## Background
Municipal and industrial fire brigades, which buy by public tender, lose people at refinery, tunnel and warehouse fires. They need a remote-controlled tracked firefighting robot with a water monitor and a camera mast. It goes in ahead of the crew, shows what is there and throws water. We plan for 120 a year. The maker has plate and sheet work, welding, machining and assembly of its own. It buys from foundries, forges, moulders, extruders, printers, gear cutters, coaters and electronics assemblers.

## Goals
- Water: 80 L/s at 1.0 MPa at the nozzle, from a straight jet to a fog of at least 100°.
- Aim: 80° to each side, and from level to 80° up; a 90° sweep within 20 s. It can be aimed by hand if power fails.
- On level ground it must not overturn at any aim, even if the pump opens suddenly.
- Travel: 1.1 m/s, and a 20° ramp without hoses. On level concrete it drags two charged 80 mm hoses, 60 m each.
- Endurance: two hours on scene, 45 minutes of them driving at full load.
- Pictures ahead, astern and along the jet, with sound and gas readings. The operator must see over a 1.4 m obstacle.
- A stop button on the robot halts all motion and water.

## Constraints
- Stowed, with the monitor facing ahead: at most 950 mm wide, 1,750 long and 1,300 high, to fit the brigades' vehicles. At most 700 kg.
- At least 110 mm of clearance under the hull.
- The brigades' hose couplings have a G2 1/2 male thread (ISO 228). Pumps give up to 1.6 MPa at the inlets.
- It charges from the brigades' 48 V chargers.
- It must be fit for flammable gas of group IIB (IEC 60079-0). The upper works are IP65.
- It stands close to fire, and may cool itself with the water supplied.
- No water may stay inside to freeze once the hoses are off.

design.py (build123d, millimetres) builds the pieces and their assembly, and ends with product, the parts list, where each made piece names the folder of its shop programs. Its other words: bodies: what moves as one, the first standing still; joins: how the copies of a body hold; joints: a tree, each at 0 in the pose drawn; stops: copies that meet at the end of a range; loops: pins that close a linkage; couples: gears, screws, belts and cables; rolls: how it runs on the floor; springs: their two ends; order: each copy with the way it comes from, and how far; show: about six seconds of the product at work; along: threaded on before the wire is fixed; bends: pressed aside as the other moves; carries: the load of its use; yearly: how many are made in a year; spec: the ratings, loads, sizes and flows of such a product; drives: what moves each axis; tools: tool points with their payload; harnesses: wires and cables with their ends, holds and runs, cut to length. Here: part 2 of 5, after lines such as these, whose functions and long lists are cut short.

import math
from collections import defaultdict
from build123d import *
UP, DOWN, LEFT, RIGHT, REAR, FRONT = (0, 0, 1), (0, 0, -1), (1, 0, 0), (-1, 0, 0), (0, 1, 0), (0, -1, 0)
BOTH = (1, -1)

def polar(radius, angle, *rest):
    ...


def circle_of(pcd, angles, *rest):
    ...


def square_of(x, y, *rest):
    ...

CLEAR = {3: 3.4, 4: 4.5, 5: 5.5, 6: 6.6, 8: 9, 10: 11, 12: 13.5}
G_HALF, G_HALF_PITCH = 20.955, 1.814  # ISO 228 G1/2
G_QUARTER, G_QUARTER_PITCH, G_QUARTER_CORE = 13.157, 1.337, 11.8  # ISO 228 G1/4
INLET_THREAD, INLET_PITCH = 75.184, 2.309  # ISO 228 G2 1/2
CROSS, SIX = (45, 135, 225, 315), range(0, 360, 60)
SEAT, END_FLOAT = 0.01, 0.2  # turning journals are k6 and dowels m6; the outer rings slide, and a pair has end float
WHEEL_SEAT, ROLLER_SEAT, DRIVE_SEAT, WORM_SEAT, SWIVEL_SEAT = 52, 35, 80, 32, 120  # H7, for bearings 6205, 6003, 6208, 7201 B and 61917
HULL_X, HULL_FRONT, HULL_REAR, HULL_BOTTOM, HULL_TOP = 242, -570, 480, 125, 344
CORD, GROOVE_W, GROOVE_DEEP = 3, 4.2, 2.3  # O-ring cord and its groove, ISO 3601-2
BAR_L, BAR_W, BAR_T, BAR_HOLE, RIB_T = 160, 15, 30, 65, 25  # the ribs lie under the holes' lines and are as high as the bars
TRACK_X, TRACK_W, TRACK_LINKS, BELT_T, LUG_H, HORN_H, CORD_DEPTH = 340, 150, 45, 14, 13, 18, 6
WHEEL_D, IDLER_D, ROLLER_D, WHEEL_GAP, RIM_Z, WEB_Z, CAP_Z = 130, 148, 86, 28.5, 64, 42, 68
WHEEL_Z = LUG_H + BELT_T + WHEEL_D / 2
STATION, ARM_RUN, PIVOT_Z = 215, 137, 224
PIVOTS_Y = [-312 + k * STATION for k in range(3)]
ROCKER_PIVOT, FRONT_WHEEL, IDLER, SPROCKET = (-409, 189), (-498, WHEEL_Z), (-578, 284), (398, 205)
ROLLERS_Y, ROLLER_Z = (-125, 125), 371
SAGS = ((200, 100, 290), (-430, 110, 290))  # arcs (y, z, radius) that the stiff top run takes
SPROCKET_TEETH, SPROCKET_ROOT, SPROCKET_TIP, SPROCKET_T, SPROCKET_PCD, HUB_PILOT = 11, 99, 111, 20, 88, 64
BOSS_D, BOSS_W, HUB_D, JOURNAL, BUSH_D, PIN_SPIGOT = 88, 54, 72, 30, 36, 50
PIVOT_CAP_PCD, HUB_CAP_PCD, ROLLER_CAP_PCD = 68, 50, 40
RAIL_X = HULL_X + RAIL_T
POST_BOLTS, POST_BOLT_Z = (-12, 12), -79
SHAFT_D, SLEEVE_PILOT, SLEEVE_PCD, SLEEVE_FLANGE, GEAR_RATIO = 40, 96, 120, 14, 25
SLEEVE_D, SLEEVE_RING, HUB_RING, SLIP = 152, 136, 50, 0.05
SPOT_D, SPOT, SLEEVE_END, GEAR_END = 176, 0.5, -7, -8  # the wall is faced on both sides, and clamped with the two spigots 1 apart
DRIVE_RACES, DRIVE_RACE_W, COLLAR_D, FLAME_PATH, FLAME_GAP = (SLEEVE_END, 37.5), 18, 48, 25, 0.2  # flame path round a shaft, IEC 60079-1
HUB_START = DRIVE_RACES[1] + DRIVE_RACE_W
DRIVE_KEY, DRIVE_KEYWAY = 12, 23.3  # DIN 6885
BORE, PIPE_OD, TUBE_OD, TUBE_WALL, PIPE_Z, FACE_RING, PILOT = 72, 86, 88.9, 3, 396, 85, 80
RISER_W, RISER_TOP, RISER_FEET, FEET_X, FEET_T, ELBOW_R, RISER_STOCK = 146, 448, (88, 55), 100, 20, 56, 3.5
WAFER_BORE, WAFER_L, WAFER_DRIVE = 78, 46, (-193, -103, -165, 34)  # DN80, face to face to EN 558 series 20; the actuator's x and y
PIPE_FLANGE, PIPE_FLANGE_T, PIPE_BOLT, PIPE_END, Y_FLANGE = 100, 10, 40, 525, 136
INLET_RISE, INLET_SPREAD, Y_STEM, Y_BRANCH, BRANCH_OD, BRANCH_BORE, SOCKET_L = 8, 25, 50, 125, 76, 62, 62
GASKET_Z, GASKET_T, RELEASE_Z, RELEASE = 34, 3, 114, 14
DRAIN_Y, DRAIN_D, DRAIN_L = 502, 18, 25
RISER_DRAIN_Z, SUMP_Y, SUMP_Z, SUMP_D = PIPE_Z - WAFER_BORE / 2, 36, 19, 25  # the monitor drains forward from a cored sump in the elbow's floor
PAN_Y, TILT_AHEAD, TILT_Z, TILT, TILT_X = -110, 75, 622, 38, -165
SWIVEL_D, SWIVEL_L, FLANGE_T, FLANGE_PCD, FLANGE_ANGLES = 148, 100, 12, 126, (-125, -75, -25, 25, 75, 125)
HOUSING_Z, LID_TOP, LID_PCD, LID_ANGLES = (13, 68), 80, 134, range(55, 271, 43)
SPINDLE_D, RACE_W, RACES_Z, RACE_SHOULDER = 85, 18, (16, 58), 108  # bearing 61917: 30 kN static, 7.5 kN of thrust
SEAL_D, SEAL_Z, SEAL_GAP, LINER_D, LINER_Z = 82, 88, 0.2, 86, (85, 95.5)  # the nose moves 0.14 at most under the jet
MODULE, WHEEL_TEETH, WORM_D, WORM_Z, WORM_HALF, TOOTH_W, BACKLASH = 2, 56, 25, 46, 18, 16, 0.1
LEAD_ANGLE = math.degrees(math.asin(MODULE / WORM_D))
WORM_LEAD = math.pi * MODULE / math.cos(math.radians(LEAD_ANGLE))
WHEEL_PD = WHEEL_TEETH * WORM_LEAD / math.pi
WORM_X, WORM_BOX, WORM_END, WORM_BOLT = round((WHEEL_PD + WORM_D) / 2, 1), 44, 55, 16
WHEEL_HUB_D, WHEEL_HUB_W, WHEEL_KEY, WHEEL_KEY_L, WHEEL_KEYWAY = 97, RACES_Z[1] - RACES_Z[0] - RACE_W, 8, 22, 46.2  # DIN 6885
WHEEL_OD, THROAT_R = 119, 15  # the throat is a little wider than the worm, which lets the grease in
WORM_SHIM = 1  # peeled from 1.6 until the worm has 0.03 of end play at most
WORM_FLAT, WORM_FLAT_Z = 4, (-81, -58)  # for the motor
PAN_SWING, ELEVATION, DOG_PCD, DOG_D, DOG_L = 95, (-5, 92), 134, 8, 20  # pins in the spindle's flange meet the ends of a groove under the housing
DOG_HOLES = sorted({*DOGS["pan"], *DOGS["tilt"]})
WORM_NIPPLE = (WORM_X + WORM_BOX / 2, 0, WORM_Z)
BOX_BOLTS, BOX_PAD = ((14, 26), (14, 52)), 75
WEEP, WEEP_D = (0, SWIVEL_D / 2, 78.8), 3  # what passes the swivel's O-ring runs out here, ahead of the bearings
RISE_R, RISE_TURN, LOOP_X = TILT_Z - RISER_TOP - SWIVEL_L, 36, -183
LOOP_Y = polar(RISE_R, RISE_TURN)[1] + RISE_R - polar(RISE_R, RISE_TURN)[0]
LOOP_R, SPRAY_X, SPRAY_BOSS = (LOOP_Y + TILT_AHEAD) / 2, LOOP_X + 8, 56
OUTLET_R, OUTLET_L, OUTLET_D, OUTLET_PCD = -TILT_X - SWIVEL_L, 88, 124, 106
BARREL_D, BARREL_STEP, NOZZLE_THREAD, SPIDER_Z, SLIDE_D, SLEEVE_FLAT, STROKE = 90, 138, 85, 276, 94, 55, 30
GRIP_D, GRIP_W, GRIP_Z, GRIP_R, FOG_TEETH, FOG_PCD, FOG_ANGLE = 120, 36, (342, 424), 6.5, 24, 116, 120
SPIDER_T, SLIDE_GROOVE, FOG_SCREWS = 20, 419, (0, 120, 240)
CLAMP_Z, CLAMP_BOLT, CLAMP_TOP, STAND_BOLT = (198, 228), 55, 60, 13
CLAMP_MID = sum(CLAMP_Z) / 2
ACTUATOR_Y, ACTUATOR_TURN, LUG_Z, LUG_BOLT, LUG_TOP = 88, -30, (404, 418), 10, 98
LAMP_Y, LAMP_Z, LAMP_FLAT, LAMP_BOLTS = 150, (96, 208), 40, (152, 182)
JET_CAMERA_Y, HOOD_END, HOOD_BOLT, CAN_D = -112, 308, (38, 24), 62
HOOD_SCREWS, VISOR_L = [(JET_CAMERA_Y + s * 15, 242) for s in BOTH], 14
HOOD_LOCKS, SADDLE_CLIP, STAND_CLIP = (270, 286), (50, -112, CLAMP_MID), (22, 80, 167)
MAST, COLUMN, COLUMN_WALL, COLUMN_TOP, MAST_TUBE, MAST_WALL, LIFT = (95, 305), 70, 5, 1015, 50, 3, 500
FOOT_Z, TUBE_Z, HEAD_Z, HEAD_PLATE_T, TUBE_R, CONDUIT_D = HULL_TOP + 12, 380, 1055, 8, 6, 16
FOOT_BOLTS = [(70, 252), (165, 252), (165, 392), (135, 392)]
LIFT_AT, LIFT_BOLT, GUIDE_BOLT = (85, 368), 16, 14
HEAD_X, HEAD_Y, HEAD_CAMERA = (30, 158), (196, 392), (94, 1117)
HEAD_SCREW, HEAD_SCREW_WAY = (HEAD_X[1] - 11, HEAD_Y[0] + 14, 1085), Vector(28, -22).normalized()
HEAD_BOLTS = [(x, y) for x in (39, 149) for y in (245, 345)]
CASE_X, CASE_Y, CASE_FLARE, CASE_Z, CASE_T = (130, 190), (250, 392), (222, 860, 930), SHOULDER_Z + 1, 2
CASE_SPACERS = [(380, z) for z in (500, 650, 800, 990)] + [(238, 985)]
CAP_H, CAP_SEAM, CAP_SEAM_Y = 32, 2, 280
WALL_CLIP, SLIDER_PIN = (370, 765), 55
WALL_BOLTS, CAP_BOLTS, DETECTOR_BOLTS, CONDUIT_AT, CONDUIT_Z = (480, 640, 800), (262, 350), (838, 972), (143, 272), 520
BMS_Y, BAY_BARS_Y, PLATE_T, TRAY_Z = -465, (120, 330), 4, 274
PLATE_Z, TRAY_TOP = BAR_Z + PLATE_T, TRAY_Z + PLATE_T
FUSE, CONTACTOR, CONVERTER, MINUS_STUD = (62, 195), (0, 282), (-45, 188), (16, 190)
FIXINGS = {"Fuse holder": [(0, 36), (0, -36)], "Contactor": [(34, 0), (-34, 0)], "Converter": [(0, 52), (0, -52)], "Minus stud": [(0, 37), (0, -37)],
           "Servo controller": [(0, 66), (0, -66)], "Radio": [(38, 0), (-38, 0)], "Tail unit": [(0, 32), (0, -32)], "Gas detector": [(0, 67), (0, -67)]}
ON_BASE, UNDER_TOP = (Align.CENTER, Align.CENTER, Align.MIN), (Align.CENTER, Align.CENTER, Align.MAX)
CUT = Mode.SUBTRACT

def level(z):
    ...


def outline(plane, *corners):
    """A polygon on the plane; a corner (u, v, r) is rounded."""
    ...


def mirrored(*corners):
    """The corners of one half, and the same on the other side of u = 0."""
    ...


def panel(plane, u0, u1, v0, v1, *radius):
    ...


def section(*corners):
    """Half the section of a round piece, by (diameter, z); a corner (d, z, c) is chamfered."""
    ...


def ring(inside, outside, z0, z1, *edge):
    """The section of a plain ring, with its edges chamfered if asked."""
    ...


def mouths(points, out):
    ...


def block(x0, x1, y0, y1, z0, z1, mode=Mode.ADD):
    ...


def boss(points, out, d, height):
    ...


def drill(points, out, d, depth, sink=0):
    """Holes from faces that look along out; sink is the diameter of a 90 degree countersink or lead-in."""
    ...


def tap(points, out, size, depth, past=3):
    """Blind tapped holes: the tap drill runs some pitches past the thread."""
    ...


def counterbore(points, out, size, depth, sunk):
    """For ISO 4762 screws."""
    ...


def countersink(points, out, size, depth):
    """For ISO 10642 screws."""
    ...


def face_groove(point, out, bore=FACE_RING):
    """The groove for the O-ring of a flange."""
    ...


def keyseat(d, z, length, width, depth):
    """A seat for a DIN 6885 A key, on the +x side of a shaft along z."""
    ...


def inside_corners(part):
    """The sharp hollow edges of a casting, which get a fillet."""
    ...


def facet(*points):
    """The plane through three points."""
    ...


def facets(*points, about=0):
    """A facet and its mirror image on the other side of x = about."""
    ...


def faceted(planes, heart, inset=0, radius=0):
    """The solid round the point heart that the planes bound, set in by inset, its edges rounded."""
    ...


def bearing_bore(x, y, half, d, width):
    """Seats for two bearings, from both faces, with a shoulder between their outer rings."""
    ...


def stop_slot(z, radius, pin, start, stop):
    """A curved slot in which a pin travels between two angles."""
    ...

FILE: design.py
def make_roller_post():
    back = RAIL_X - TRACK_X
    with BuildPart() as part:
        extrude(outline(Plane.XY, *mirrored((23, POST_BOLT_Z), (23, 23, 22))), 15, both=True)
        block(-23, 23, POST_BOLT_Z - 20, POST_BOLT_Z + 20, back, 24)
        fillet([e for e in part.edges().filter_by(Axis.X) if abs(e.center().Y - POST_BOLT_Z - 20) < 0.1 and abs(abs(e.center().Z) - 15) < 0.1], 8.5)
        bearing_bore(0, 0, 15, ROLLER_SEAT, 10)
        tap([(x, POST_BOLT_Z, back) for x in POST_BOLTS], DOWN, 8, 21)
    return part.part


def dished_wheel(d, rim, bore, nose, start, pcd, screw):
    """One half of a wheel pair; its nose bears on the bearing's inner ring."""
    with BuildPart() as part:
        revolve(section((bore, start, 0.5), (nose, start), (nose, WHEEL_GAP), (d, WHEEL_GAP, 2), (d, RIM_Z, 2), (d - 2 * rim, RIM_Z, 1),
                        (d - 2 * rim - 6, WEB_Z), (bore, WEB_Z, 0.5)), Axis.Z)
        drill(circle_of(pcd, CROSS, WEB_Z), UP, screw, WEB_Z - WHEEL_GAP)
    return part.part


def make_road_wheel():
    return dished_wheel(WHEEL_D, 8, 25, 33, BOSS_W / 2, HUB_CAP_PCD, 5)


def make_idler_wheel():
    return dished_wheel(IDLER_D, 8, 25, 33, BOSS_W / 2, HUB_CAP_PCD, 5)


def make_return_roller():
    return dished_wheel(ROLLER_D, 7, 17, 22.5, 15, ROLLER_CAP_PCD, 4)


def axle(d, collar, inner, outer, thread):
    """A live axle: collar between the bearings, journals, wheel seats and fine threads (pitch 1.5) at both ends."""
    half = [(collar, inner), (d + SEAT, inner), (d + SEAT, outer), (d - 0.04, outer), (d - 0.04, WEB_Z - 3, 0.3), (thread - 2.2, WEB_Z - 3),
            (thread - 2.2, WEB_Z), (thread, WEB_Z), (thread, WEB_Z + 12, 1), (0, WEB_Z + 12)]
    with BuildPart() as part:
        revolve(section(*[(c[0], -c[1], *c[2:]) for c in reversed(half)], *half), Axis.Z)
    return part.part


def make_wheel_axle():
    return axle(25, 31, BOSS_W / 2 - 15, BOSS_W / 2, 20)


def make_roller_axle():
    return axle(17, 21, 5, 15, 16)


def hub_nut(d, thread):
    """The blind round nut on a wheel pair's inner side, with two holes for a pin spanner."""
    with BuildPart() as part:
        revolve(section((0, WEB_Z), (d, WEB_Z, 0.5), (d, CAP_Z, 2), (0, CAP_Z)), Axis.Z)
        drill([(0, 0, WEB_Z)], DOWN, thread, 14.5)
        drill([(0, 0, WEB_Z)], DOWN, thread - 1.5, 18)
        drill(circle_of(d - 16, (0, 180), CAP_Z), UP, 6, 6)
    return part.part


def make_hub_nut():
    return hub_nut(68, 20)


def make_roller_nut():
    return hub_nut(48, 16)


def hub_cap(d, room, pcd, screw):
    with BuildPart() as part:
        revolve(section((0, CAP_Z - 8), (room, CAP_Z - 8), (room, WEB_Z, 0.5), (d, WEB_Z, 0.5), (d, CAP_Z, 1.5), (0, CAP_Z)), Axis.Z)
        counterbore(circle_of(pcd, CROSS, CAP_Z), UP, screw, CAP_Z - WEB_Z, 6)
    return part.part


def make_hub_cap():
    return hub_cap(72, 38, HUB_CAP_PCD, 5)


def make_roller_cap():
    return hub_cap(54, 30, ROLLER_CAP_PCD, 4)


# ---------------------------------------------------------------- final drive: z runs outward from the hull's side

def drive_sleeve_blank():
    with BuildPart() as part:
        revolve(section((DRIVE_SEAT, SLEEVE_END, 0.8), (SLEEVE_PILOT - 0.08, SLEEVE_END, 1), (SLEEVE_PILOT - 0.08, -SPOT), (SLEEVE_D, -SPOT, 0.5), (SLEEVE_D, SLEEVE_FLANGE, 1), (100, SLEEVE_FLANGE),
                        (100, 70, 3), (55.4, 70, 0.5), (55.4, 64), (72, 64), (72, HUB_START, 0.5), (DRIVE_SEAT, HUB_START)), Axis.Z)  # the close gap round the hub keeps grit from the seal
    return part.part


def make_drive_sleeve():
    with BuildPart() as part:
        add(drive_sleeve_blank())
        face_groove((0, 0, -SPOT), DOWN, SLEEVE_RING)
        drill(circle_of(SLEEVE_PCD, CROSS, SLEEVE_FLANGE), UP, CLEAR[10], SLEEVE_FLANGE + SPOT)
    return part.part


def make_flame_bush():
    """Pressed in until it holds the outer bearing's ring on its shoulder, while the inner bearing floats; its bore is the shaft's flame path."""
    seat, start = DRIVE_SEAT + 0.08, DRIVE_RACES[1] - 0.5 - FLAME_PATH
    with BuildPart() as part:
        revolve(section((COLLAR_D + FLAME_GAP, start, 0.3), (seat, start, 0.5), (seat, DRIVE_RACES[1], 1), (70, DRIVE_RACES[1]), (70, start + FLAME_PATH), (COLLAR_D + FLAME_GAP, start + FLAME_PATH)), Axis.Z)
    return part.part


KEYS_Z, KEY_L, SHAFT_END = (-50, 99), 50, 130


def make_drive_shaft():
    (inner, outer), collar = DRIVE_RACES, DRIVE_RACES[0] + DRIVE_RACE_W
    with BuildPart() as part:
        revolve(section((0, -85), (SHAFT_D - SLIP, -85, 1.5), (SHAFT_D - SLIP, inner), (SHAFT_D + SEAT, inner), (SHAFT_D + SEAT, collar), (COLLAR_D, collar), (COLLAR_D, outer), (SHAFT_D + SEAT, outer),
                        (SHAFT_D + SEAT, HUB_START), (SHAFT_D - SLIP, HUB_START), (SHAFT_D - SLIP, SHAFT_END - 1, 1.5), (0, SHAFT_END - 1)), Axis.Z)
        tap([(0, 0, SHAFT_END - 1)], UP, 12, 25)
        for z in KEYS_Z:
            keyseat(SHAFT_D, z, KEY_L, DRIVE_KEY, 5)
    return part.part


HUB_FACE = TRACK_X - HULL_X - SPROCKET_T / 2


def make_sprocket_hub():
    with BuildPart() as part:
        revolve(section((SHAFT_D, HUB_START, 0.8), (55, HUB_START, 1), (55, HUB_FACE - 15), (110, HUB_FACE - 15, 1), (110, HUB_FACE, 0.5), (HUB_PILOT - 0.3, HUB_FACE),
                        (HUB_PILOT - 0.3, SHAFT_END, 2), (SHAFT_D, SHAFT_END, 0.8)), Axis.Z)
        block(0, DRIVE_KEYWAY, -DRIVE_KEY / 2, DRIVE_KEY / 2, HUB_START, SHAFT_END, CUT)
        drill(circle_of(SPROCKET_PCD, SIX, HUB_FACE), UP, 10, 15)
    return part.part


def shaft_washer_blank():
    with BuildPart() as part:
        revolve(section((13, 0), (HUB_PILOT - 1, 0, 0.5), (HUB_PILOT - 1, 8, 1), (13, 8)), Axis.Z)
    return part.part


def make_shaft_washer():
    """Its O-ring shuts the hub's bore and keyway."""
    with BuildPart() as part:
        add(shaft_washer_blank())
        face_groove((0, 0, 0), DOWN, HUB_RING)
    return part.part


def make_sprocket():
    with BuildPart() as part:
        with BuildSketch():
            Circle(SPROCKET_ROOT)
            with PolarLocations(0, SPROCKET_TEETH):
                add(outline(Plane.XY, (SPROCKET_ROOT - 3, -14), (SPROCKET_TIP, -7, 4), (SPROCKET_TIP, 7, 4), (SPROCKET_ROOT - 3, 14)))
            Circle(HUB_PILOT / 2, mode=CUT)
            with PolarLocations(SPROCKET_PCD / 2, 6):
                Circle(CLEAR[10] / 2, mode=CUT)
            with PolarLocations(70, 6, 30):
                Circle(13, mode=CUT)
        extrude(amount=SPROCKET_T)
    return part.part


def track_line(out):
    """The closed run of the track, out from its inner face."""
    wraps = [(*FRONT_WHEEL, WHEEL_D / 2), (PIVOTS_Y[2] + ARM_RUN, WHEEL_Z, WHEEL_D / 2), (*SPROCKET, SPROCKET_ROOT), SAGS[0],
             *[(y, ROLLER_Z, ROLLER_D / 2) for y in ROLLERS_Y[::-1]], SAGS[1], (*IDLER, IDLER_D / 2)]
    pairs = list(zip(wraps, wraps[1:] + wraps[:1]))
    leave = [math.degrees(math.atan2(b[1] - a[1], b[0] - a[0]) - math.acos((a[2] - b[2]) / math.dist(a[:2], b[:2]))) for a, b in pairs]

    def on(wrap, angle):
        return Vector(wrap[:2]) + Vector(polar(wrap[2] + out, angle))

    with BuildLine() as line:
        for k, (a, b) in enumerate(pairs):
            ThreePointArc(on(a, leave[k - 1]), on(a, leave[k - 1] + (leave[k] - leave[k - 1]) % 360 / 2), on(a, leave[k]))
            Line(on(a, leave[k]), on(b, leave[k]))
    return line.wire()


def make_track():
    """Bought rubber track: tread bars outside, two rows of guide horns inside, sprocket holes between its steel cores."""
    cords = track_line(CORD_DEPTH)
    start = cords.param_at_point((SPROCKET[0] + SPROCKET_ROOT + CORD_DEPTH, SPROCKET[1], 0))

    def station(k):
        u = (start + k / TRACK_LINKS) % 1
        at, way = cords.position_at(u), cords.tangent_at(u)
        return Plane(at, way if Vector(UP).cross(way).dot(at - Vector(0, PIVOT_Z)) > 0 else -way, UP).location

    back, tip = BELT_T - CORD_DEPTH, BELT_T - CORD_DEPTH + LUG_H
    with BuildPart() as link:
        for s in BOTH:
            loft([panel(Plane.XZ.offset(3 - back), -19, 19, s * 16, s * (TRACK_W / 2 - 0.5)), panel(Plane.XZ.offset(-tip), -9, 9, s * 21, s * (TRACK_W / 2 - 5))], ruled=True)
            extrude(outline(level(s * 15), *mirrored((13, 2 - CORD_DEPTH), (5, -CORD_DEPTH - HORN_H))), s * 10)
        extrude(outline(Plane.XY, *mirrored((11, back - 3), (7, tip - 4))), 22, both=True)
    with BuildPart() as part:
        extrude(Face(track_line(BELT_T), [track_line(0)]), TRACK_W / 2, both=True)
        with Locations(*[station(k) for k in range(TRACK_LINKS)]):
            Box(32, 30, SPROCKET_T + 6, mode=CUT)
        with Locations(*[station(k + 0.5) for k in range(TRACK_LINKS)]):
            add(link.part)
    return part.part


# ---------------------------------------------------------------- fixed waterway

def riser_path(past):
    mouth = PIPE_Z - HULL_TOP
    with BuildLine() as line:
        Line((0, RISER_W / 2, mouth), (0, ELBOW_R, mouth))
        TangentArc((0, ELBOW_R, mouth), (0, 0, mouth + ELBOW_R), tangent=FRONT)
        Line((0, 0, mouth + ELBOW_R), (0, 0, mouth + ELBOW_R + past))
    return line.wire()


def riser_passage(past):
    """A swept elbow from the rear face to the top, with a tapered mouth and a sump."""
    mouth = (0, RISER_W / 2, PIPE_Z - HULL_TOP)
    with BuildPart() as part:
        add(waterway(riser_path(past), BORE))
        with mouths([mouth], REAR):
            Cone(BORE / 2 - 0.5, WAFER_BORE / 2, RISER_W / 2 - ELBOW_R - 1, align=UNDER_TOP)
        boss([mouth], REAR, WAFER_BORE, past)
        with Locations((0, SUMP_Y, SUMP_Z)):
            Sphere(SUMP_D / 2)
    return part.part


def riser_casting():
    """The elbow between foot, rear flange and top flange, with a rib in front; it draws to both sides."""
    edge, top, stock = RISER_W / 2 + RISER_STOCK, RISER_TOP - HULL_TOP, RISER_STOCK
    wall = FEET_T + stock
    with BuildPart() as part:
        add(waterway(riser_path(1), PIPE_OD + 2))
        split(bisect_by=level(top), keep=Keep.BOTTOM)
        for s in BOTH:
            extrude(outline(Plane.YZ, (-edge, -stock), (edge, -stock), (edge, top + stock), (-edge, top + stock), (-edge, top - wall), (edge - wall - stock, top - wall),
                            (edge - wall - stock, wall), (-edge, wall)), s * FEET_X, taper=1.1)
            extrude(panel(Plane.XZ, *sorted((s * RISER_W / 2, s * RISER_W)), wall - 1.5, 2 * top, 4), RISER_W, both=True, mode=CUT)
        extrude(outline(level(FEET_T), (14, 10), (-14, 10), (-14, 1 - edge), (0, 0.7 - edge), (14, 1 - edge)), top - 2 * FEET_T)
    return part.part


def make_riser_block():
    half, top, mouth = RISER_W / 2, RISER_TOP - HULL_TOP, PIPE_Z - HULL_TOP
    with BuildPart() as part:
        add(riser_casting())
        block(-RISER_W, RISER_W, -half, half, 0, top, Mode.INTERSECT)
        add(riser_passage(1), mode=CUT)
        drill([(0, 0, top)], UP, PILOT, 3.5)
        face_groove((0, 0, top), UP)
        face_groove((0, half, mouth), REAR)
        counterbore(square_of(*RISER_FEET, FEET_T + RISER_STOCK), UP, 10, FEET_T + RISER_STOCK, RISER_STOCK)
        counterbore(circle_of(FLANGE_PCD, [a - 90 for a in FLANGE_ANGLES], 0), DOWN, 8, top, top - FEET_T)
        tap([(x, half, mouth + z) for x, z in square_of(PIPE_BOLT, PIPE_BOLT)], REAR, 8, 16)
        for z, reach in ((mouth, half), (RISER_DRAIN_Z - HULL_TOP, half + SUMP_Y)):  # for the pressure transmitter and the monitor's drain valve
            for d, depth in ((G_QUARTER, 15), (G_QUARTER_CORE, reach)):
                drill([(0, -half, z)], FRONT, d, depth)
    return part.part


PIPE_START = PAN_Y + RISER_W / 2 + WAFER_L + PIPE_FLANGE_T


def make_feed_pipe():
    length = PIPE_END - PIPE_START
    with BuildPart() as part:
        boss([(0, 0, 0)], REAR, TUBE_OD, length + 20)
        drill([(0, 0, 0)], FRONT, TUBE_OD - 2 * TUBE_WALL, length + 20)
        split(bisect_by=Plane((0, length, 0), z_dir=(0, *polar(1, INLET_RISE))), keep=Keep.BOTTOM)
        drill([(0, DRAIN_Y - PIPE_START, -TUBE_OD / 2)], DOWN, DRAIN_D, 10)
    return part.part


def make_pipe_flange():
    with BuildPart() as part:
        with BuildSketch():
            RectangleRounded(PIPE_FLANGE + 6, PIPE_FLANGE, 8)
            Circle(WAFER_BORE / 2, mode=CUT)
        extrude(amount=PIPE_FLANGE_T)
        drill(square_of(PIPE_BOLT, PIPE_BOLT, PIPE_FLANGE_T), UP, CLEAR[8], PIPE_FLANGE_T)
    return part.part


BRANCHES = [polar(1, 90 + s * INLET_SPREAD, 0) for s in BOTH]


def y_passages(stem, branch, past):
    """A stem along y and two branches, which meet in a ball."""
    with BuildPart() as part:
        boss([(0, -past, 0)], REAR, stem, Y_STEM + past)
        with Locations((0, Y_STEM, 0)):
            Sphere(stem / 2 + 2)
        for way in BRANCHES:
            boss([Vector(0, Y_STEM, 0) + Vector(way) * 5], way, branch, Y_BRANCH + past - 5)
    return part.part


def y_casting(stock=0):
    with BuildPart() as part:
        add(y_passages(PIPE_OD, BRANCH_OD, stock))
        revolve(Plane((0, 0, 0), LEFT, REAR) * section((0, -stock), (Y_FLANGE, -stock), (Y_FLANGE, 13), (0, 19)), Axis.Y)
        fillet(inside_corners(part), 3)
    return part.part


def make_y_piece():
    with BuildPart() as part:
        add(y_casting())
        add(y_passages(BORE, BRANCH_BORE, 1), mode=CUT)
        face_groove((0, 0, 0), FRONT)
        drill([(x, 0, z) for x, z in square_of(PIPE_BOLT, PIPE_BOLT)], FRONT, 8, 16)
    return part.part


def make_inlet_socket():
    with BuildPart() as part:
        revolve(section((BRANCH_BORE, 0), (BRANCH_OD, 0), (BRANCH_OD, 8), (88, 20), (88, SOCKET_L, 1.5), (77, SOCKET_L, 0.5), (77, SOCKET_L - 2), (INLET_THREAD, SOCKET_L - 2),
                        (INLET_THREAD, GASKET_Z + 6), (77, GASKET_Z + 6), (77, GASKET_Z), (BRANCH_BORE, GASKET_Z)), Axis.Z)
    return part.part

# ---------------------------------------------------------------- swivels

def make_spindle():
    """The bearings slide onto its g6 journal by hand, and the ring nut clamps them."""
    nut, nose, journal = RACES_Z[1] + RACE_W, SEAL_D - 2 * SEAL_GAP, SPINDLE_D - 0.02
    with BuildPart() as part:
        revolve(section((BORE, -3, 1.5), (PILOT - 0.1, -3, 0.5), (PILOT - 0.1, 0), (SWIVEL_D, 0, 0.5), (SWIVEL_D, FLANGE_T, 0.5), (93, FLANGE_T), (93, RACES_Z[0]),
                        (journal, RACES_Z[0]), (journal, nut - 3), (81.6, nut - 3), (81.6, nut), (84, nut), (84, nut + 8, 0.9), (nose, nut + 8), (nose, SEAL_Z),
                        (SEAL_D - 4.8, SEAL_Z), (SEAL_D - 4.8, SEAL_Z + GROOVE_W), (nose, SEAL_Z + GROOVE_W), (nose, LINER_Z[1] - 0.5, 1), (BORE, LINER_Z[1] - 0.5)), Axis.Z)  # M84 x 1.5
        keyseat(SPINDLE_D + 1, WORM_Z, WHEEL_KEY_L, WHEEL_KEY, 4)
        drill(circle_of(FLANGE_PCD, FLANGE_ANGLES, FLANGE_T), UP, 8, FLANGE_T)
        drill(circle_of(DOG_PCD, DOG_HOLES, FLANGE_T), UP, DOG_D, FLANGE_T)
    return part.part


def make_ring_nut():
    with BuildPart() as part:
        revolve(section((84, 0), (95, 0), (95, 1), (103, 1, 0.5), (103, 8, 0.5), (84, 8)), Axis.Z)
        drill(circle_of(94, CROSS, 8), UP, 4, 4)
    return part.part


def make_seal_liner():
    """The polished bore in which a swivel's O-ring runs."""
    with BuildPart() as part:
        revolve(section((SEAL_D, LINER_Z[0], 1), (LINER_D + 0.08, LINER_Z[0]), (LINER_D + 0.08, LINER_Z[1], 0.5), (SEAL_D, LINER_Z[1])), Axis.Z)
    return part.part


THROAT_D = WHEEL_PD + 2 * MODULE
THROAT_RISE = (WHEEL_OD - THROAT_D) / 2
THROAT_HALF = math.sqrt(THROAT_RISE * (2 * THROAT_R - THROAT_RISE))


def gap_flanks(z, heights):
    """Radius and angle of points on both flanks of the gap that follows the tooth on +x, at heights in modules: involutes, which move outward round the worm."""
    pitch_r, pressure = WHEEL_PD / 2, math.atan(math.tan(math.radians(20)) / math.cos(math.radians(LEAD_ANGLE)))
    rise, middle = min(THROAT_R - math.sqrt(THROAT_R ** 2 - z ** 2), THROAT_RISE), 180 / WHEEL_TEETH + math.degrees(z * math.tan(math.radians(LEAD_ANGLE)) / pitch_r)

    def half_gap(radius):
        angle, thickness = math.acos(pitch_r * math.cos(pressure) / radius), WORM_LEAD / 2 - BACKLASH + 2 * rise * math.tan(pressure)
        return 180 / WHEEL_TEETH - math.degrees(thickness / WHEEL_PD + math.tan(pressure) - pressure - math.tan(angle) + angle)

    return [[(r, middle + s * half_gap(r)) for r in (pitch_r + rise + h * MODULE for h in heights)] for s in BOTH]


def tooth_gap(z):
    flanks = [[polar(*p) for p in points] for points in gap_flanks(z, (-1.25, 0, 1.25))]
    with BuildSketch(level(z)) as sketch:
        with BuildLine():
            for points, k in zip(flanks, (0, 2)):
                ThreePointArc(*points)
                Line(flanks[0][k], flanks[1][k])
        make_face()
    return sketch.sketch


def make_worm_wheel():
    """Throated, so that its teeth wrap the worm: 420 MPa on two lines of contact at the rated torque, 190 under the nozzle's weight."""
    half = WHEEL_HUB_W / 2
    with BuildPart() as gap:
        loft([tooth_gap(k * THROAT_HALF / 2) for k in range(-2, 3)])
        for s in BOTH:
            loft([tooth_gap(s * THROAT_HALF), tooth_gap(s * (TOOTH_W + 1) / 2)])
    with BuildPart() as part:
        Cylinder(WHEEL_OD / 2, TOOTH_W)
        Torus(THROAT_D / 2 + THROAT_R, THROAT_R, mode=CUT)
        with PolarLocations(0, WHEEL_TEETH):
            add(gap.part, mode=CUT)
        Cylinder(WHEEL_HUB_D / 2, WHEEL_HUB_W)
        for s in BOTH:
            drill([(0, 0, s * half)], (0, 0, s), SPINDLE_D + 0.1, 2 * half, SPINDLE_D + 1.1)
        block(0, WHEEL_KEYWAY, -WHEEL_KEY / 2, WHEEL_KEY / 2, -half, half, CUT)
    return part.part


def worm_blank():
    shoulder = WORM_END - 13
    with BuildPart() as part:
        revolve(section((0, -80), (10, -80, 0.8), (10, -shoulder - 10), (12 + SEAT, -shoulder - 10, 0.4), (12 + SEAT, -shoulder), (17, -shoulder), (17, -WORM_HALF),
                        (WORM_D + 2 * MODULE, -WORM_HALF), (WORM_D + 2 * MODULE, WORM_HALF), (17, WORM_HALF), (17, shoulder), (12 + SEAT, shoulder),
                        (12 + SEAT, shoulder + 10, 0.4), (0, shoulder + 10)), Axis.Z)
    return part.part


def make_worm():
    """One right-hand start, with a gap on +x at z = 0."""
    root, top, slope, first = WORM_D / 2 - 1.25 * MODULE, WORM_D / 2 + MODULE + 0.3, math.tan(math.radians(20)), -4 * WORM_LEAD
    gap = [(r, first + s * (WORM_LEAD / 4 + (r - WORM_D / 2) * slope)) for r, s in ((root, -1), (top, -1), (top, 1), (root, 1))]
    with BuildPart() as turn:
        with BuildLine():
            helix = Helix(WORM_LEAD, WORM_LEAD, WORM_D / 2, (0, 0, first))
        sweep(outline(Plane.XZ, *gap), helix, is_frenet=True)
    with BuildPart() as part:
        add(worm_blank())
        for k in range(8):
            add(turn.part.moved(Pos(0, 0, k * WORM_LEAD)), mode=CUT)
        block(WORM_FLAT, 6, -6, 6, *WORM_FLAT_Z, CUT)
    return part.part


def worm_bolts(y):
    return [(WORM_X + u, y, WORM_Z + v) for u, v in square_of(WORM_BOLT, WORM_BOLT)]


def housing_plan(z, barrel):
    """The round housing with its pad, and flats where the worm's motor and cap lie."""
    edge = WORM_X - WORM_BOX / 2 - 8
    with BuildSketch(level(z)) as sketch:
        Circle(SWIVEL_D / 2)
        add(outline(Plane.XY, (0, 0), (40, 58), (24, BOX_PAD), (4, BOX_PAD), (-12, 70)))
        fillet([v for v in sketch.vertices() if 60 < v.Y < BOX_PAD - 1], 6.5)
        add(panel(Plane.XY, -40, 40, -90, 1 - SWIVEL_D / 2), mode=CUT)
        if barrel:
            add(panel(Plane.XY, 0, WORM_X + WORM_BOX / 2, -WORM_END, WORM_END))
        for s in BOTH:
            add(outline(Plane.XY, (edge + 2, s * WORM_END, 6.5), (120, s * WORM_END), (120, s * 90), (edge + 2, s * 90)), mode=CUT)
    return sketch.sketch


def make_swivel_housing():
    bottom, top = HOUSING_Z
    with BuildPart() as part:
        extrude(housing_plan(bottom, False), top - bottom)
        extrude(housing_plan(top, True), -WORM_BOX)
        drill([(0, 0, top)], UP, SWIVEL_SEAT, top - RACES_Z[0], SWIVEL_SEAT + 1)
        drill([(0, 0, top)], UP, RACE_SHOULDER, top - bottom)
        drill([WORM_NIPPLE], LEFT, 6, WORM_BOX / 2)
        for s in BOTH:
            drill([(WORM_X, s * WORM_END, WORM_Z)], (0, s, 0), WORM_SEAT, 2 * WORM_END, WORM_SEAT + 1)
            tap(worm_bolts(s * WORM_END), (0, s, 0), 4, 10)
        tap(circle_of(LID_PCD, LID_ANGLES, top), UP, 6, 15)
        tap([(x, BOX_PAD, z) for x, z in BOX_BOLTS], REAR, 5, 10)
        extrude(stop_slot(bottom, DOG_PCD / 2, DOG_D, 180 - PAN_SWING, 180 + PAN_SWING), DOG_L + 1 - bottom, mode=CUT)
    return part.part


def make_worm_cap():
    with BuildPart() as part:
        extrude(panel(Plane.XY, -21, 21, -21, 21, 4), 6)
        boss([(0, 0, 0)], DOWN, 31.9, 3 - WORM_SHIM)
        drill([(0, 0, WORM_SHIM - 3)], DOWN, 24, 1)
        drill(square_of(WORM_BOLT, WORM_BOLT, 6), UP, CLEAR[4], 6)
    return part.part


def make_pan_guard():
    """Folded round the front and the left of the pan swivel."""
    inner, outer = BOX_PAD, BOX_PAD + CASE_T
    chamfer = 48 + CASE_T * math.tan(math.pi / 8)
    with BuildPart() as part:
        extrude(outline(level(17), (58, inner), (58, outer), (-chamfer, outer, 2 * CASE_T), (-outer, chamfer, 2 * CASE_T), (-outer, -20), (-inner, -20),
                        (-inner, 48, CASE_T), (-48, inner, CASE_T)), 90)
        drill([(x, outer, z) for x, z in BOX_BOLTS], REAR, CLEAR[5], CASE_T)
    return part.part


def swivel_lid(stock=0):
    """The end of a bend that closes the swivel housing, before it is bored; the upper bearing's ring centres it."""
    with BuildPart() as part:
        revolve(section((0, HOUSING_Z[1] - stock), (SWIVEL_D - 1, HOUSING_Z[1] - stock), (SWIVEL_D, LID_TOP + 1), (121, LID_TOP + 3), (117, 92), (PIPE_OD + 12, SWIVEL_L - 1), (PIPE_OD, SWIVEL_L), (0, SWIVEL_L)), Axis.Z)
    return part.part


def lid_bore():
    face, shoulder = HOUSING_Z[1], RACES_Z[1] + RACE_W + END_FLOAT
    with BuildPart() as part:
        revolve(section((0, face), (SWIVEL_SEAT + 1, face), (SWIVEL_SEAT, face + 0.5), (SWIVEL_SEAT, shoulder), (RACE_SHOULDER, shoulder), (RACE_SHOULDER, LINER_Z[0]),
                        (LINER_D, LINER_Z[0], 0.5), (LINER_D, LINER_Z[1]), (0, LINER_Z[1])), Axis.Z)
        boss([WEEP], FRONT, WEEP_D, 30)
    return part.part


def waterway(path, d):
    with BuildPart() as part:
        with BuildSketch(Plane(path @ 0, z_dir=path % 0)):
            Circle(d / 2)
        sweep(path=path)
    return part.part


def pan_path(before=0, after=0):
    """Up from the pan axis, out to the right rear, and round in a level loop to the tilt swivel; z = 0 is the loop's middle."""
    heading = Vector(polar(1, 180 - RISE_TURN, 0))
    with BuildLine() as line:
        if before:
            Line((0, 0, -RISE_R - before), (0, 0, -RISE_R))
        TangentArc((0, 0, -RISE_R), heading * RISE_R, tangent=UP)
        bend = JernArc(heading * RISE_R, heading, RISE_R, RISE_TURN)
        Line(bend @ 1, (LOOP_X, LOOP_Y))
        JernArc((LOOP_X, LOOP_Y), RIGHT, LOOP_R, 180)
        if after:
            Line((LOOP_X, -TILT_AHEAD), (LOOP_X + after, -TILT_AHEAD))
    return line.wire()


PAN_LID = Pos(0, 0, RISER_TOP - TILT_Z) * Rot(0, 0, 180)


def pan_bend_casting(stock=0):
    with BuildPart() as part:
        add(waterway(pan_path(), PIPE_OD))
        add(swivel_lid(stock).moved(PAN_LID))
        with Locations((SPRAY_X, LOOP_Y, 25)):
            Cone(19, 17, SPRAY_BOSS - 25 + stock, align=ON_BASE)
        fillet([e for e in inside_corners(part) if e.center().Z > PAN_LID.position.Z + LID_TOP], 3)
    return part.part


def make_pan_bend():
    with BuildPart() as part:
        add(pan_bend_casting())
        add(waterway(pan_path(50, 1), BORE), mode=CUT)
        add(lid_bore().moved(PAN_LID), mode=CUT)
        counterbore([(PAN_LID * Pos(p)).position for p in circle_of(LID_PCD, LID_ANGLES, LID_TOP + 4)], UP, 6, LID_TOP + 4 - HOUSING_Z[1], 4)
        drill([(SPRAY_X, LOOP_Y, SPRAY_BOSS)], UP, G_HALF, 30)
    return part.part


def tilt_flange_blank():
    neck = LOOP_X - TILT_X
    with BuildPart() as part:
        revolve(section((BORE, neck), (PIPE_OD, neck), (PIPE_OD, -FLANGE_T), (SWIVEL_D, -FLANGE_T, 1), (SWIVEL_D, 0, 0.5), (PILOT, 0, 0.3), (PILOT, -3.5), (BORE, -3.5)), Axis.Z)
    return part.part


def make_tilt_flange():
    with BuildPart() as part:
        add(tilt_flange_blank())
        face_groove((0, 0, 0), UP)
        drill(circle_of(FLANGE_PCD, FLANGE_ANGLES, 0), UP, CLEAR[8], FLANGE_T)
    return part.part


def outlet_path(before=0, after=0):
    with BuildLine() as line:
        if before:
            Line((0, 0, SWIVEL_L - before), (0, 0, SWIVEL_L))
        TangentArc((0, 0, SWIVEL_L), (OUTLET_R, 0, -TILT_X), tangent=UP)
        Line((OUTLET_R, 0, -TILT_X), (OUTLET_L + after, 0, -TILT_X))
    return line.wire()


def outlet_bend_casting(stock=0):
    with BuildPart() as part:
        add(waterway(outlet_path(), PIPE_OD))
        add(swivel_lid(stock))
        revolve(Plane((OUTLET_L, 0, -TILT_X), UP, RIGHT) * section((0, -stock), (OUTLET_D, -stock), (OUTLET_D, 11), (0, 17)), Axis((0, 0, -TILT_X), LEFT))
        fillet([e for e in inside_corners(part) if e.center().Z > LID_TOP], 3)
    return part.part


def make_outlet_bend():
    face = (OUTLET_L, 0, -TILT_X)
    with BuildPart() as part:
        add(outlet_bend_casting())
        add(waterway(outlet_path(50, 1), BORE), mode=CUT)
        add(lid_bore(), mode=CUT)
        counterbore(circle_of(LID_PCD, LID_ANGLES, LID_TOP + 4), UP, 6, LID_TOP + 4 - HOUSING_Z[1], 4)
        drill([face], LEFT, PILOT, 3.5)
        face_groove(face, LEFT)
        drill([(OUTLET_L, v, -TILT_X + u) for u, v in circle_of(OUTLET_PCD, SIX)], LEFT, 6, 13)
    return part.part


# ---------------------------------------------------------------- nozzle and what rides on it

def make_barrel():
    groove = BARREL_D - 4.6
    with BuildPart() as part:
        revolve(section((BORE, OUTLET_L - 3), (PILOT - 0.1, OUTLET_L - 3, 0.5), (PILOT - 0.1, OUTLET_L), (OUTLET_D, OUTLET_L, 1), (OUTLET_D, BARREL_STEP, 3), (94, BARREL_STEP), (94, 180), (BARREL_D, 190),
                        (BARREL_D, 248), (groove, 248), (groove, 248 + GROOVE_W), (BARREL_D, 248 + GROOVE_W), (BARREL_D, 255, 0.5), (NOZZLE_THREAD - 3, 255), (NOZZLE_THREAD - 3, 259),
                        (NOZZLE_THREAD, 259), (NOZZLE_THREAD, SPIDER_Z, 1.3), (BORE, SPIDER_Z)), Axis.Z)  # M85 x 2
        drill(circle_of(OUTLET_PCD, SIX, BARREL_STEP), UP, CLEAR[6], BARREL_STEP - OUTLET_L)
    return part.part


def make_nozzle_body():
    slide, groove = SLIDE_D - 0.15, SLIDE_D - 4.9
    with BuildPart() as part:
        revolve(section((BARREL_D + 0.15, 244, 1), (100, 244, 2), (100, 298, 1), (slide, 298), (slide, SLIDE_GROOVE), (groove, SLIDE_GROOVE), (groove, SLIDE_GROOVE + GROOVE_W), (slide, SLIDE_GROOVE + GROOVE_W), (slide, 440, 1.5),
                        (80, 440), (BORE, 430), (BORE, SPIDER_Z + SPIDER_T), (82.3, SPIDER_Z + SPIDER_T), (82.3, SPIDER_Z + 5), (NOZZLE_THREAD + 1, SPIDER_Z + 5), (NOZZLE_THREAD + 1, SPIDER_Z),
                        (NOZZLE_THREAD, SPIDER_Z), (NOZZLE_THREAD, 257), (BARREL_D + 0.15, 257)), Axis.Z)
    return part.part


def make_spider():
    """Three vanes carry the 4.5 kN with which the water pulls the baffle."""
    with BuildSketch() as windows:
        Circle(BORE / 2)
        Circle(11, mode=CUT)
        with PolarLocations(23, 3):
            Rectangle(30, 6, mode=CUT)
        fillet(windows.vertices(), 4.5)
    with BuildPart() as part:
        Cylinder(41, SPIDER_T, align=ON_BASE)
        extrude(windows.sketch, SPIDER_T, mode=CUT)
        drill([(0, 0, SPIDER_T)], UP, 12, SPIDER_T)
    return part.part


BAFFLE_Z = (428, 458)


def make_baffle_stem():
    foot, seat = SPIDER_Z + SPIDER_T, BAFFLE_Z[0]
    with BuildPart() as part:
        revolve(section((0, SPIDER_Z), (12, SPIDER_Z, 1.2), (12, foot - 2.7), (9.6, foot - 2.7), (9.6, foot), (20, foot, 0.5), (20, seat, 0.5), (12.4, seat), (12.4, BAFFLE_Z[1] - 4),
                        (9.6, BAFFLE_Z[1] - 4), (9.6, BAFFLE_Z[1] - 1), (12, BAFFLE_Z[1] - 1), (12, BAFFLE_Z[1] + 11, 1.2), (0, BAFFLE_Z[1] + 11)), Axis.Z)
    return part.part


def make_baffle():
    """Leaves a ring gap of 2,050 mm2 at the body's lip, and 1,910 in the sleeve: 80 L/s at 1 MPa."""
    with BuildPart() as part:
        revolve(section((12.5, BAFFLE_Z[0], 0.5), (20, BAFFLE_Z[0]), (20, 450 - 30 / math.tan(math.radians(FOG_ANGLE / 2))), (80, 450), (80, 466, 1.5), (66, 466), (54, BAFFLE_Z[1]), (12.5, BAFFLE_Z[1])), Axis.Z)
    return part.part


def make_pattern_sleeve():
    with BuildPart() as part:
        revolve(section((SLIDE_D, 298 + STROKE, 1.5), (GRIP_D, 298 + STROKE, 2), (GRIP_D, 430), (140, 452), (140, 470), (130, 470, 0.5), (130, 462), (102, 462), (SLIDE_D, 458)), Axis.Z)
        for angle in SIX:  # sunk panels between the grip's ribs
            extrude(panel(Plane(polar(SLEEVE_FLAT, angle - 90, 0), polar(1, angle, 0), polar(1, angle - 90, 0)), -GRIP_W / 2, GRIP_W / 2, *GRIP_Z, GRIP_R), 10, mode=CUT)
        drill([(s * LUG_BOLT, SLEEVE_FLAT, sum(LUG_Z) / 2) for s in BOTH], REAR, 5, 14)
        tap(circle_of(FOG_PCD, FOG_SCREWS, 462), UP, 3, 7)
    return part.part


def make_tooth_ring():
    with BuildPart() as part:
        revolve(section((102, 462), (129.8, 462, 0.5), (129.8, 475), (102, 475)), Axis.Z)
        with Locations((0, 0, 467)), PolarLocations(FOG_PCD / 2, FOG_TEETH):
            Box(20, 7, 10, align=ON_BASE, mode=CUT)
        drill(circle_of(FOG_PCD, FOG_SCREWS, 467), UP, CLEAR[3], 5)
    return part.part


def make_bumper():
    with BuildPart() as part:
        revolve(outline(Plane.XZ, (70.05, 454), (78, 454, 4), (78, 478, 5), (66, 478, 2), (66, 470), (70.05, 470)), Axis.Z)
    return part.part


def make_sleeve_lug():
    with BuildPart() as part:
        block(-16, 16, SLEEVE_FLAT, LUG_TOP, *LUG_Z)
        drill([(s * LUG_BOLT, LUG_TOP, sum(LUG_Z) / 2) for s in BOTH], REAR, CLEAR[5], LUG_TOP - SLEEVE_FLAT)
        drill([(0, ACTUATOR_Y, LUG_Z[1])], UP, CLEAR[6], LUG_Z[1] - LUG_Z[0])
    return part.part


def hood_corners():
    return [(32, JET_CAMERA_Y - 38, 4), (50, JET_CAMERA_Y - 27, 4)]


def hood_bolts(z):
    return [(x, JET_CAMERA_Y + y, z) for x, y in square_of(*HOOD_BOLT)]


def make_camera_saddle():
    depth = CLAMP_Z[1] - CLAMP_Z[0]
    with BuildPart() as part:
        extrude(outline(level(CLAMP_Z[0]), *mirrored(*hood_corners(), (50, -90, 20), (64, -26, 10), (64, -1))), depth)
        drill([(0, 0, CLAMP_Z[1])], UP, BARREL_D, depth)
        drill([(0, JET_CAMERA_Y, CLAMP_Z[1])], UP, 50, depth - 10)
        drill([(0, JET_CAMERA_Y, CLAMP_Z[0])], DOWN, 16, 10)  # M16 x 1.5
        drill(hood_bolts(CLAMP_Z[1]), UP, CLEAR[5], depth)
        tap([(s * CLAMP_BOLT, -1, CLAMP_MID) for s in BOTH], REAR, 6, 14)
        tap([SADDLE_CLIP], LEFT, 5, 10)
    return part.part


def make_saddle_strap():
    depth = CLAMP_Z[1] - CLAMP_Z[0]
    with BuildPart() as part:
        extrude(outline(level(CLAMP_Z[0]), *mirrored((64, 1), (64, 24, 4), (26, CLAMP_TOP, 6))), depth)
        drill([(0, 0, CLAMP_Z[1])], UP, BARREL_D, depth)
        counterbore([(s * CLAMP_BOLT, 42, CLAMP_MID) for s in BOTH], REAR, 6, 42, 29)
        tap([(s * STAND_BOLT, CLAMP_TOP, CLAMP_MID) for s in BOTH], REAR, 5, 10)
    return part.part


def make_camera_hood():
    with BuildPart() as part:
        extrude(outline(level(CLAMP_Z[1]), *mirrored(*hood_corners(), (50, JET_CAMERA_Y + 30, 4), (30, JET_CAMERA_Y + 46, 4))), HOOD_END + VISOR_L - CLAMP_Z[1])
        block(-60, 60, JET_CAMERA_Y - 50, JET_CAMERA_Y + 26, HOOD_END, HOOD_END + VISOR_L, CUT)
        drill([(0, JET_CAMERA_Y, HOOD_END + VISOR_L)], UP, 82, VISOR_L)
        drill([(0, JET_CAMERA_Y, HOOD_END)], UP, CAN_D, HOOD_END - CLAMP_Z[1], CAN_D + 1)
        tap(hood_bolts(CLAMP_Z[1]), DOWN, 5, 18)
        for s in BOTH:
            drill([(s * 50, JET_CAMERA_Y, z) for z in HOOD_LOCKS], (s, 0, 0), 5, 25)
            tap([(s * 50, *p) for p in HOOD_SCREWS], (s, 0, 0), 5, 10)
    return part.part


def make_camera_can():
    """Holds a camera; z = 0 is the face that it is pressed against."""
    with BuildPart() as part:
        revolve(section((52.1, -44, 0.5), (CAN_D - 1, -44, 0.5), (CAN_D - 1, -14), (CAN_D + 0.1, -12), (CAN_D + 0.1, 0), (76, 0), (76, 10, 2), (46, 10, 2), (46, 4), (52.1, 4)), Axis.Z)
    return part.part


def make_lamp_stand():
    top = LAMP_Y - LAMP_FLAT
    with BuildPart() as part:
        extrude(outline(Plane.XZ.offset(-top), (-22, 140, 4), (22, 140, 4), (22, 204, 11), (58, 204, 4), (58, CLAMP_Z[1]), (-22, CLAMP_Z[1])), top - CLAMP_TOP)
        block(22, 60, top - 18, top, 140, CLAMP_Z[1], CUT)
        counterbore([(s * STAND_BOLT, top, CLAMP_MID) for s in BOTH], REAR, 5, top - CLAMP_TOP, 13)
        counterbore([(0, CLAMP_TOP, z) for z in LAMP_BOLTS], FRONT, 5, top - CLAMP_TOP, 11)
        tap([polar(ACTUATOR_Y, 90 + ACTUATOR_TURN, CLAMP_Z[1])], UP, 10, 15)
        tap([STAND_CLIP], LEFT, 5, 10)
    return part.part


def make_lamp_can():
    back, front = LAMP_Z
    with BuildPart() as part:
        revolve(section((70, back), (84, back, 0.5), (84, front, 4), (44, front, 2), (44, front - 6), (64.1, front - 6), (64.1, back + 17), (71, back + 17), (71, back + 13), (70, back + 13)), Axis.Z)  # M70 x 1.5
        block(-20, 20, -LAMP_FLAT, -50, back, front, CUT)
        drill([(0, -LAMP_FLAT, z) for z in LAMP_BOLTS], FRONT, 5, 10)
    return part.part


def make_lamp_lid():
    with BuildPart() as part:
        revolve(section((16, -20), (88, -20, 5), (88, 0, 1), (67.8, 0), (67.8, 3), (70, 3), (70, 12, 1), (58, 12), (58, -10), (16, -10)), Axis.Z)
    return part.part


def make_spray_body():
    with BuildPart() as part:
        revolve(section((14, -13), (G_HALF, -13, 1.2), (G_HALF, -3), (18.4, -3), (18.4, 0), (46, 0, 3), (46, 12), (50, 12), (50, 20), (46, 20), (46, 26), (52, 26, 1), (52, 68), (54, 68),
                        (54, 86, 1), (44, 86), (44, 104), (50, 110), (50, 116, 1), (0, 116), (0, 98.5), (14, 96)), Axis.Z)
        tap([(0, 0, 116)], UP, 6, 10)
        drill(circle_of(15, SIX, 116), UP, 4, 28)
        with Locations(*circle_of(15, SIX, 88)):
            Cone(0, 2, 1.2, align=UNDER_TOP, mode=CUT)
    return part.part


def make_spray_deflector():
    with BuildPart() as part:
        revolve(section((0, -8), (6, -8, 0.7), (6, -2), (4.6, -2), (4.6, 0), (10, 0), (10, 3), (62, 7), (62, 16, 1.5), (0, 16)), Axis.Z)
        drill(circle_of(48, SIX, 16), UP, 5, 12)
    return part.part


# ---------------------------------------------------------------- mast

def square(z, side, *radius):
    return panel(level(z), -side / 2, side / 2, -side / 2, side / 2, *radius)


def make_mast_foot():
    with BuildPart() as part:
        extrude(panel(Plane.XY, 54, 180, 238, 406, 8), FOOT_Z - HULL_TOP)
        drill([(*p, 0) for p in FOOT_BOLTS], DOWN, CLEAR[8], FOOT_Z - HULL_TOP)
        drill([(*MAST, 0)], DOWN, 30, FOOT_Z - HULL_TOP)
        countersink([(LIFT_AT[0] + s * LIFT_BOLT, LIFT_AT[1], 0) for s in BOTH], DOWN, 8, FOOT_Z - HULL_TOP)
    return part.part


def make_mast_column():
    with BuildPart() as part:
        extrude(square(FOOT_Z, COLUMN, TUBE_R) - square(FOOT_Z, COLUMN - 2 * COLUMN_WALL, TUBE_R - COLUMN_WALL), COLUMN_TOP - FOOT_Z)
        drill([(COLUMN / 2, 0, z) for z in WALL_BOLTS], LEFT, 5, COLUMN_WALL)
        for s in BOTH:
            drill([(GUIDE_BOLT, s * COLUMN / 2, COLUMN_TOP - 15)], (0, s, 0), 5, COLUMN_WALL)
    return part.part


def make_mast_guide():
    spigot = COLUMN - 2 * COLUMN_WALL - 0.2
    with BuildPart() as part:
        extrude(panel(Plane.XY, -COLUMN / 2 - 4, COLUMN / 2, -COLUMN / 2 - 4, COLUMN / 2 + 4, 6), 26)
        extrude(square(0, spigot, 4), -24)
        extrude(square(26, MAST_TUBE + 0.3, 5.2), -50, mode=CUT)
        for s in BOTH:
            drill([(GUIDE_BOLT, s * spigot / 2, -15)], (0, s, 0), 5.2, 8)  # for the tips of two screws
    return part.part


def make_mast_tube():
    with BuildPart() as part:
        extrude(square(TUBE_Z, MAST_TUBE, TUBE_R) - square(TUBE_Z, MAST_TUBE - 2 * MAST_WALL, TUBE_R - MAST_WALL), HEAD_Z - TUBE_Z)
        drill([(0, MAST_TUBE / 2, TUBE_Z + 12)], REAR, 6, MAST_TUBE)
    return part.part


def make_mast_slider():
    with BuildPart() as part:
        extrude(square(0, COLUMN - 2 * COLUMN_WALL - 0.4, 5), FOOT_Z - TUBE_Z)
        extrude(square(0, MAST_TUBE - 2 * MAST_WALL - 0.2, 5), 24)
        extrude(panel(Plane.XY, 27, 45, -9, 9, 5.5), -30, mode=CUT)  # passes the tips of the wall's screws, and vents the column
        drill([(0, MAST_TUBE / 2, 12)], REAR, 6.1, MAST_TUBE)
    return part.part


def head_plan(z):
    (x0, x1), (y0, y1) = HEAD_X, HEAD_Y
    return outline(level(z), (x0 + 22, y0), (x1 - 22, y0), (x1, y0 + 28), (x1, y1 - 28), (x1 - 22, y1), (x0 + 22, y1), (x0, y1 - 28), (x0, y0 + 28))


def make_head_plate():
    with BuildPart() as part:
        extrude(head_plan(0), HEAD_PLATE_T)
        drill([(*p, HEAD_PLATE_T) for p in HEAD_BOLTS], UP, CLEAR[5], HEAD_PLATE_T)
        drill([(*LIFT_AT, HEAD_PLATE_T), (*MAST, HEAD_PLATE_T)], UP, CLEAR[8], HEAD_PLATE_T)
        drill([(*CONDUIT_AT, HEAD_PLATE_T)], UP, 12, HEAD_PLATE_T)
    return part.part


def make_mast_conduit():
    with BuildPart() as part:
        revolve(ring(CONDUIT_D - 2 * MAST_WALL, CONDUIT_D, CONDUIT_Z, HEAD_Z), Axis.Z)
        drill([(0, 0, CONDUIT_Z)], DOWN, 12, 11)  # M12 x 1.5
        drill([(0, 0, CONDUIT_Z)], DOWN, 10.5, 15)
    return part.part


def head_casting():
    (x0, x1), (y0, y1), base, middle = HEAD_X, HEAD_Y, HEAD_Z + HEAD_PLATE_T, HEAD_CAMERA[0]
    half, heart = (x1 - x0) / 2, (middle, 300, 1100)
    walls = [level(base - 30), *facets((half, 0, 0), (half, 1, 0), (half, 0, 1), about=middle)]
    for y, way in ((y0, 1), (y1, -1)):
        walls += facets((half - 22, y, 0), (half - 22, y, 1), (half, y + way * 28, 0), about=middle)
        walls.append(facet((0, y, 1158), (1, y, 1158), (0, 280, 1172)))
    with BuildPart() as hollow:
        add(faceted(walls + [Plane.XZ.offset(-y0 - 6), Plane.XZ.offset(6 - y1)], heart, 4, 7))
        for x, y in HEAD_BOLTS:
            extrude(panel(level(base), x - 6, x + 6, y - 6, y + 6, 3), 120, mode=CUT)
    with BuildPart() as part:
        add(faceted(walls + [Plane.XZ.offset(-y0), Plane.XZ.offset(-y1)], heart, 0, 3))
        add(hollow.part, mode=CUT)
        split(bisect_by=level(base))
        fillet(inside_corners(part), 1.5)
    return part.part


def make_mast_head():
    with BuildPart() as part:
        add(head_casting())
        for y, out in zip(HEAD_Y, (FRONT, REAR)):
            drill([(HEAD_CAMERA[0], y, HEAD_CAMERA[1])], out, CAN_D, 12, CAN_D + 1)
        tap([(*p, HEAD_Z + HEAD_PLATE_T) for p in HEAD_BOLTS], DOWN, 5, 11)
        drill([HEAD_SCREW], HEAD_SCREW_WAY, 5, 10)  # the port for the leak test
    return part.part


def case_edge():
    """The front edge of the yellow housing in side view, from the bottom up."""
    return [(CASE_Y[0], CASE_Z), (CASE_Y[0], CASE_FLARE[1]), (CASE_FLARE[0], CASE_FLARE[2]), (CASE_FLARE[0], COLUMN_TOP)]


def make_housing_wall():
    with BuildPart() as part:
        extrude(outline(Plane.XY, *case_edge(), (CASE_Y[1], COLUMN_TOP), (CASE_Y[1], CASE_Z)), CASE_T)
        drill([(MAST[1], z, CASE_T) for z in WALL_BOLTS] + [(*p, CASE_T) for p in (*CASE_SPACERS, WALL_CLIP)], UP, CLEAR[5], CASE_T)
        drill([(352, z, CASE_T) for z in DETECTOR_BOLTS], UP, CLEAR[4], CASE_T)
    return part.part


def make_mast_housing():
    """A folded tray: z = 0 is its outer face, and its flanges reach down to the wall."""
    depth, bend = CASE_X[1] - CASE_X[0] - CASE_T, 2 * CASE_T
    corners = [Vector(p) for p in case_edge()]
    shift = bend * math.tan(math.atan2(CASE_Y[0] - CASE_FLARE[0], CASE_FLARE[2] - CASE_FLARE[1]) / 2)
    web = [(p.X + bend, p.Y + lift) for p, lift in zip(corners, (0, shift, shift, 0))] + [(CASE_Y[1] - bend, COLUMN_TOP), (CASE_Y[1] - bend, CASE_Z)]
    with BuildPart() as part:
        extrude(outline(Plane.XY, *web), -CASE_T)
        for k, gaps in ((0, (0, 13)), (1, (13, 0.6)), (2, (0.6, 0)), (4, (0, 0))):
            a, b = Vector(web[k]), Vector(web[k + 1])
            along = (b - a).normalized()
            plane = Plane(a + along * gaps[0], Vector(UP).cross(along), along)
            extrude(outline(plane, (-1, 0), (bend, 0, bend), (bend, -depth), (CASE_T, -depth), (CASE_T, -CASE_T, CASE_T), (-1, -CASE_T)), (b - a).length - sum(gaps))
        drill([(*p, 0) for p in CASE_SPACERS] + [(y, COLUMN_TOP - 7, 0) for y in CAP_BOLTS], UP, CLEAR[5], CASE_T)
        for z in (900, 935, 970):  # the gas detector breathes here
            extrude(outline(Plane.XY, (336, z - 12), (364, z - 2), (364, z + 10), (336, z)), -CASE_T, mode=CUT)
    return part.part

def make_housing_cap():
    (x0, x1), y0, y1 = CASE_X, CASE_FLARE[0], CASE_Y[1]
    with BuildPart() as part:
        extrude(panel(Plane.XY, x0 + 0.5, x1 + 4, y0 - 5, y1 + 5, 4), CAP_H)
        extrude(panel(Plane.XY, x0 + CASE_T + 0.3, x1 - CASE_T, y0 + CASE_T + 0.5, y1 - CASE_T - 0.5, 4), -14)
        extrude(panel(level(-14), x0 + 8, x1 - 14, CONDUIT_AT[1] + 18, y1 - 10, 9), 40, mode=CUT)
        extrude(panel(level(CAP_H), x0 - 20, CONDUIT_AT[0] + 11, CONDUIT_AT[1] - 11, CONDUIT_AT[1] + 11, 9), -46, mode=CUT)
        tap([(x1 - CASE_T, y, -7) for y in CAP_BOLTS], LEFT, 5, 8)
        block(x1 + 3, x1 + 5, CAP_SEAM_Y - CAP_SEAM / 2, CAP_SEAM_Y + CAP_SEAM / 2, 0, CAP_H, CUT)
    return part.part


# ---------------------------------------------------------------- carriers for the electrics

def fixings(unit, at, z):
    return [(at[0] + x, at[1] + y, z) for x, y in FIXINGS[unit]]


def bay_posts(z):
    return [(s * BAR_HOLE, y, z) for s in BOTH for y in BAY_BARS_Y]


def make_power_plate():
    with BuildPart() as part:
        extrude(panel(Plane.XY, -80, 80, BAY_BARS_Y[0] - 15, BAY_BARS_Y[1] + 15, 8), PLATE_T)
        drill(bay_posts(PLATE_T), UP, CLEAR[6], PLATE_T)
        for unit, at in (("Fuse holder", FUSE), ("Contactor", CONTACTOR), ("Converter", CONVERTER), ("Minus stud", MINUS_STUD)):
            drill(fixings(unit, at, PLATE_T), UP, 4, PLATE_T)
    return part.part


def make_tray_post():
    top = TRAY_Z - PLATE_Z
    with BuildPart() as part:
        revolve(section((0, -14), (6, -14, 0.7), (6, -2), (4.6, -2), (4.6, 0), (16, 0, 0.5), (16, top, 0.5), (0, top)), Axis.Z)
        tap([(0, 0, top)], UP, 6, 12)
        drill([(8, 0, top - 30)], LEFT, 5, 16)  # for a tommy bar
    return part.part
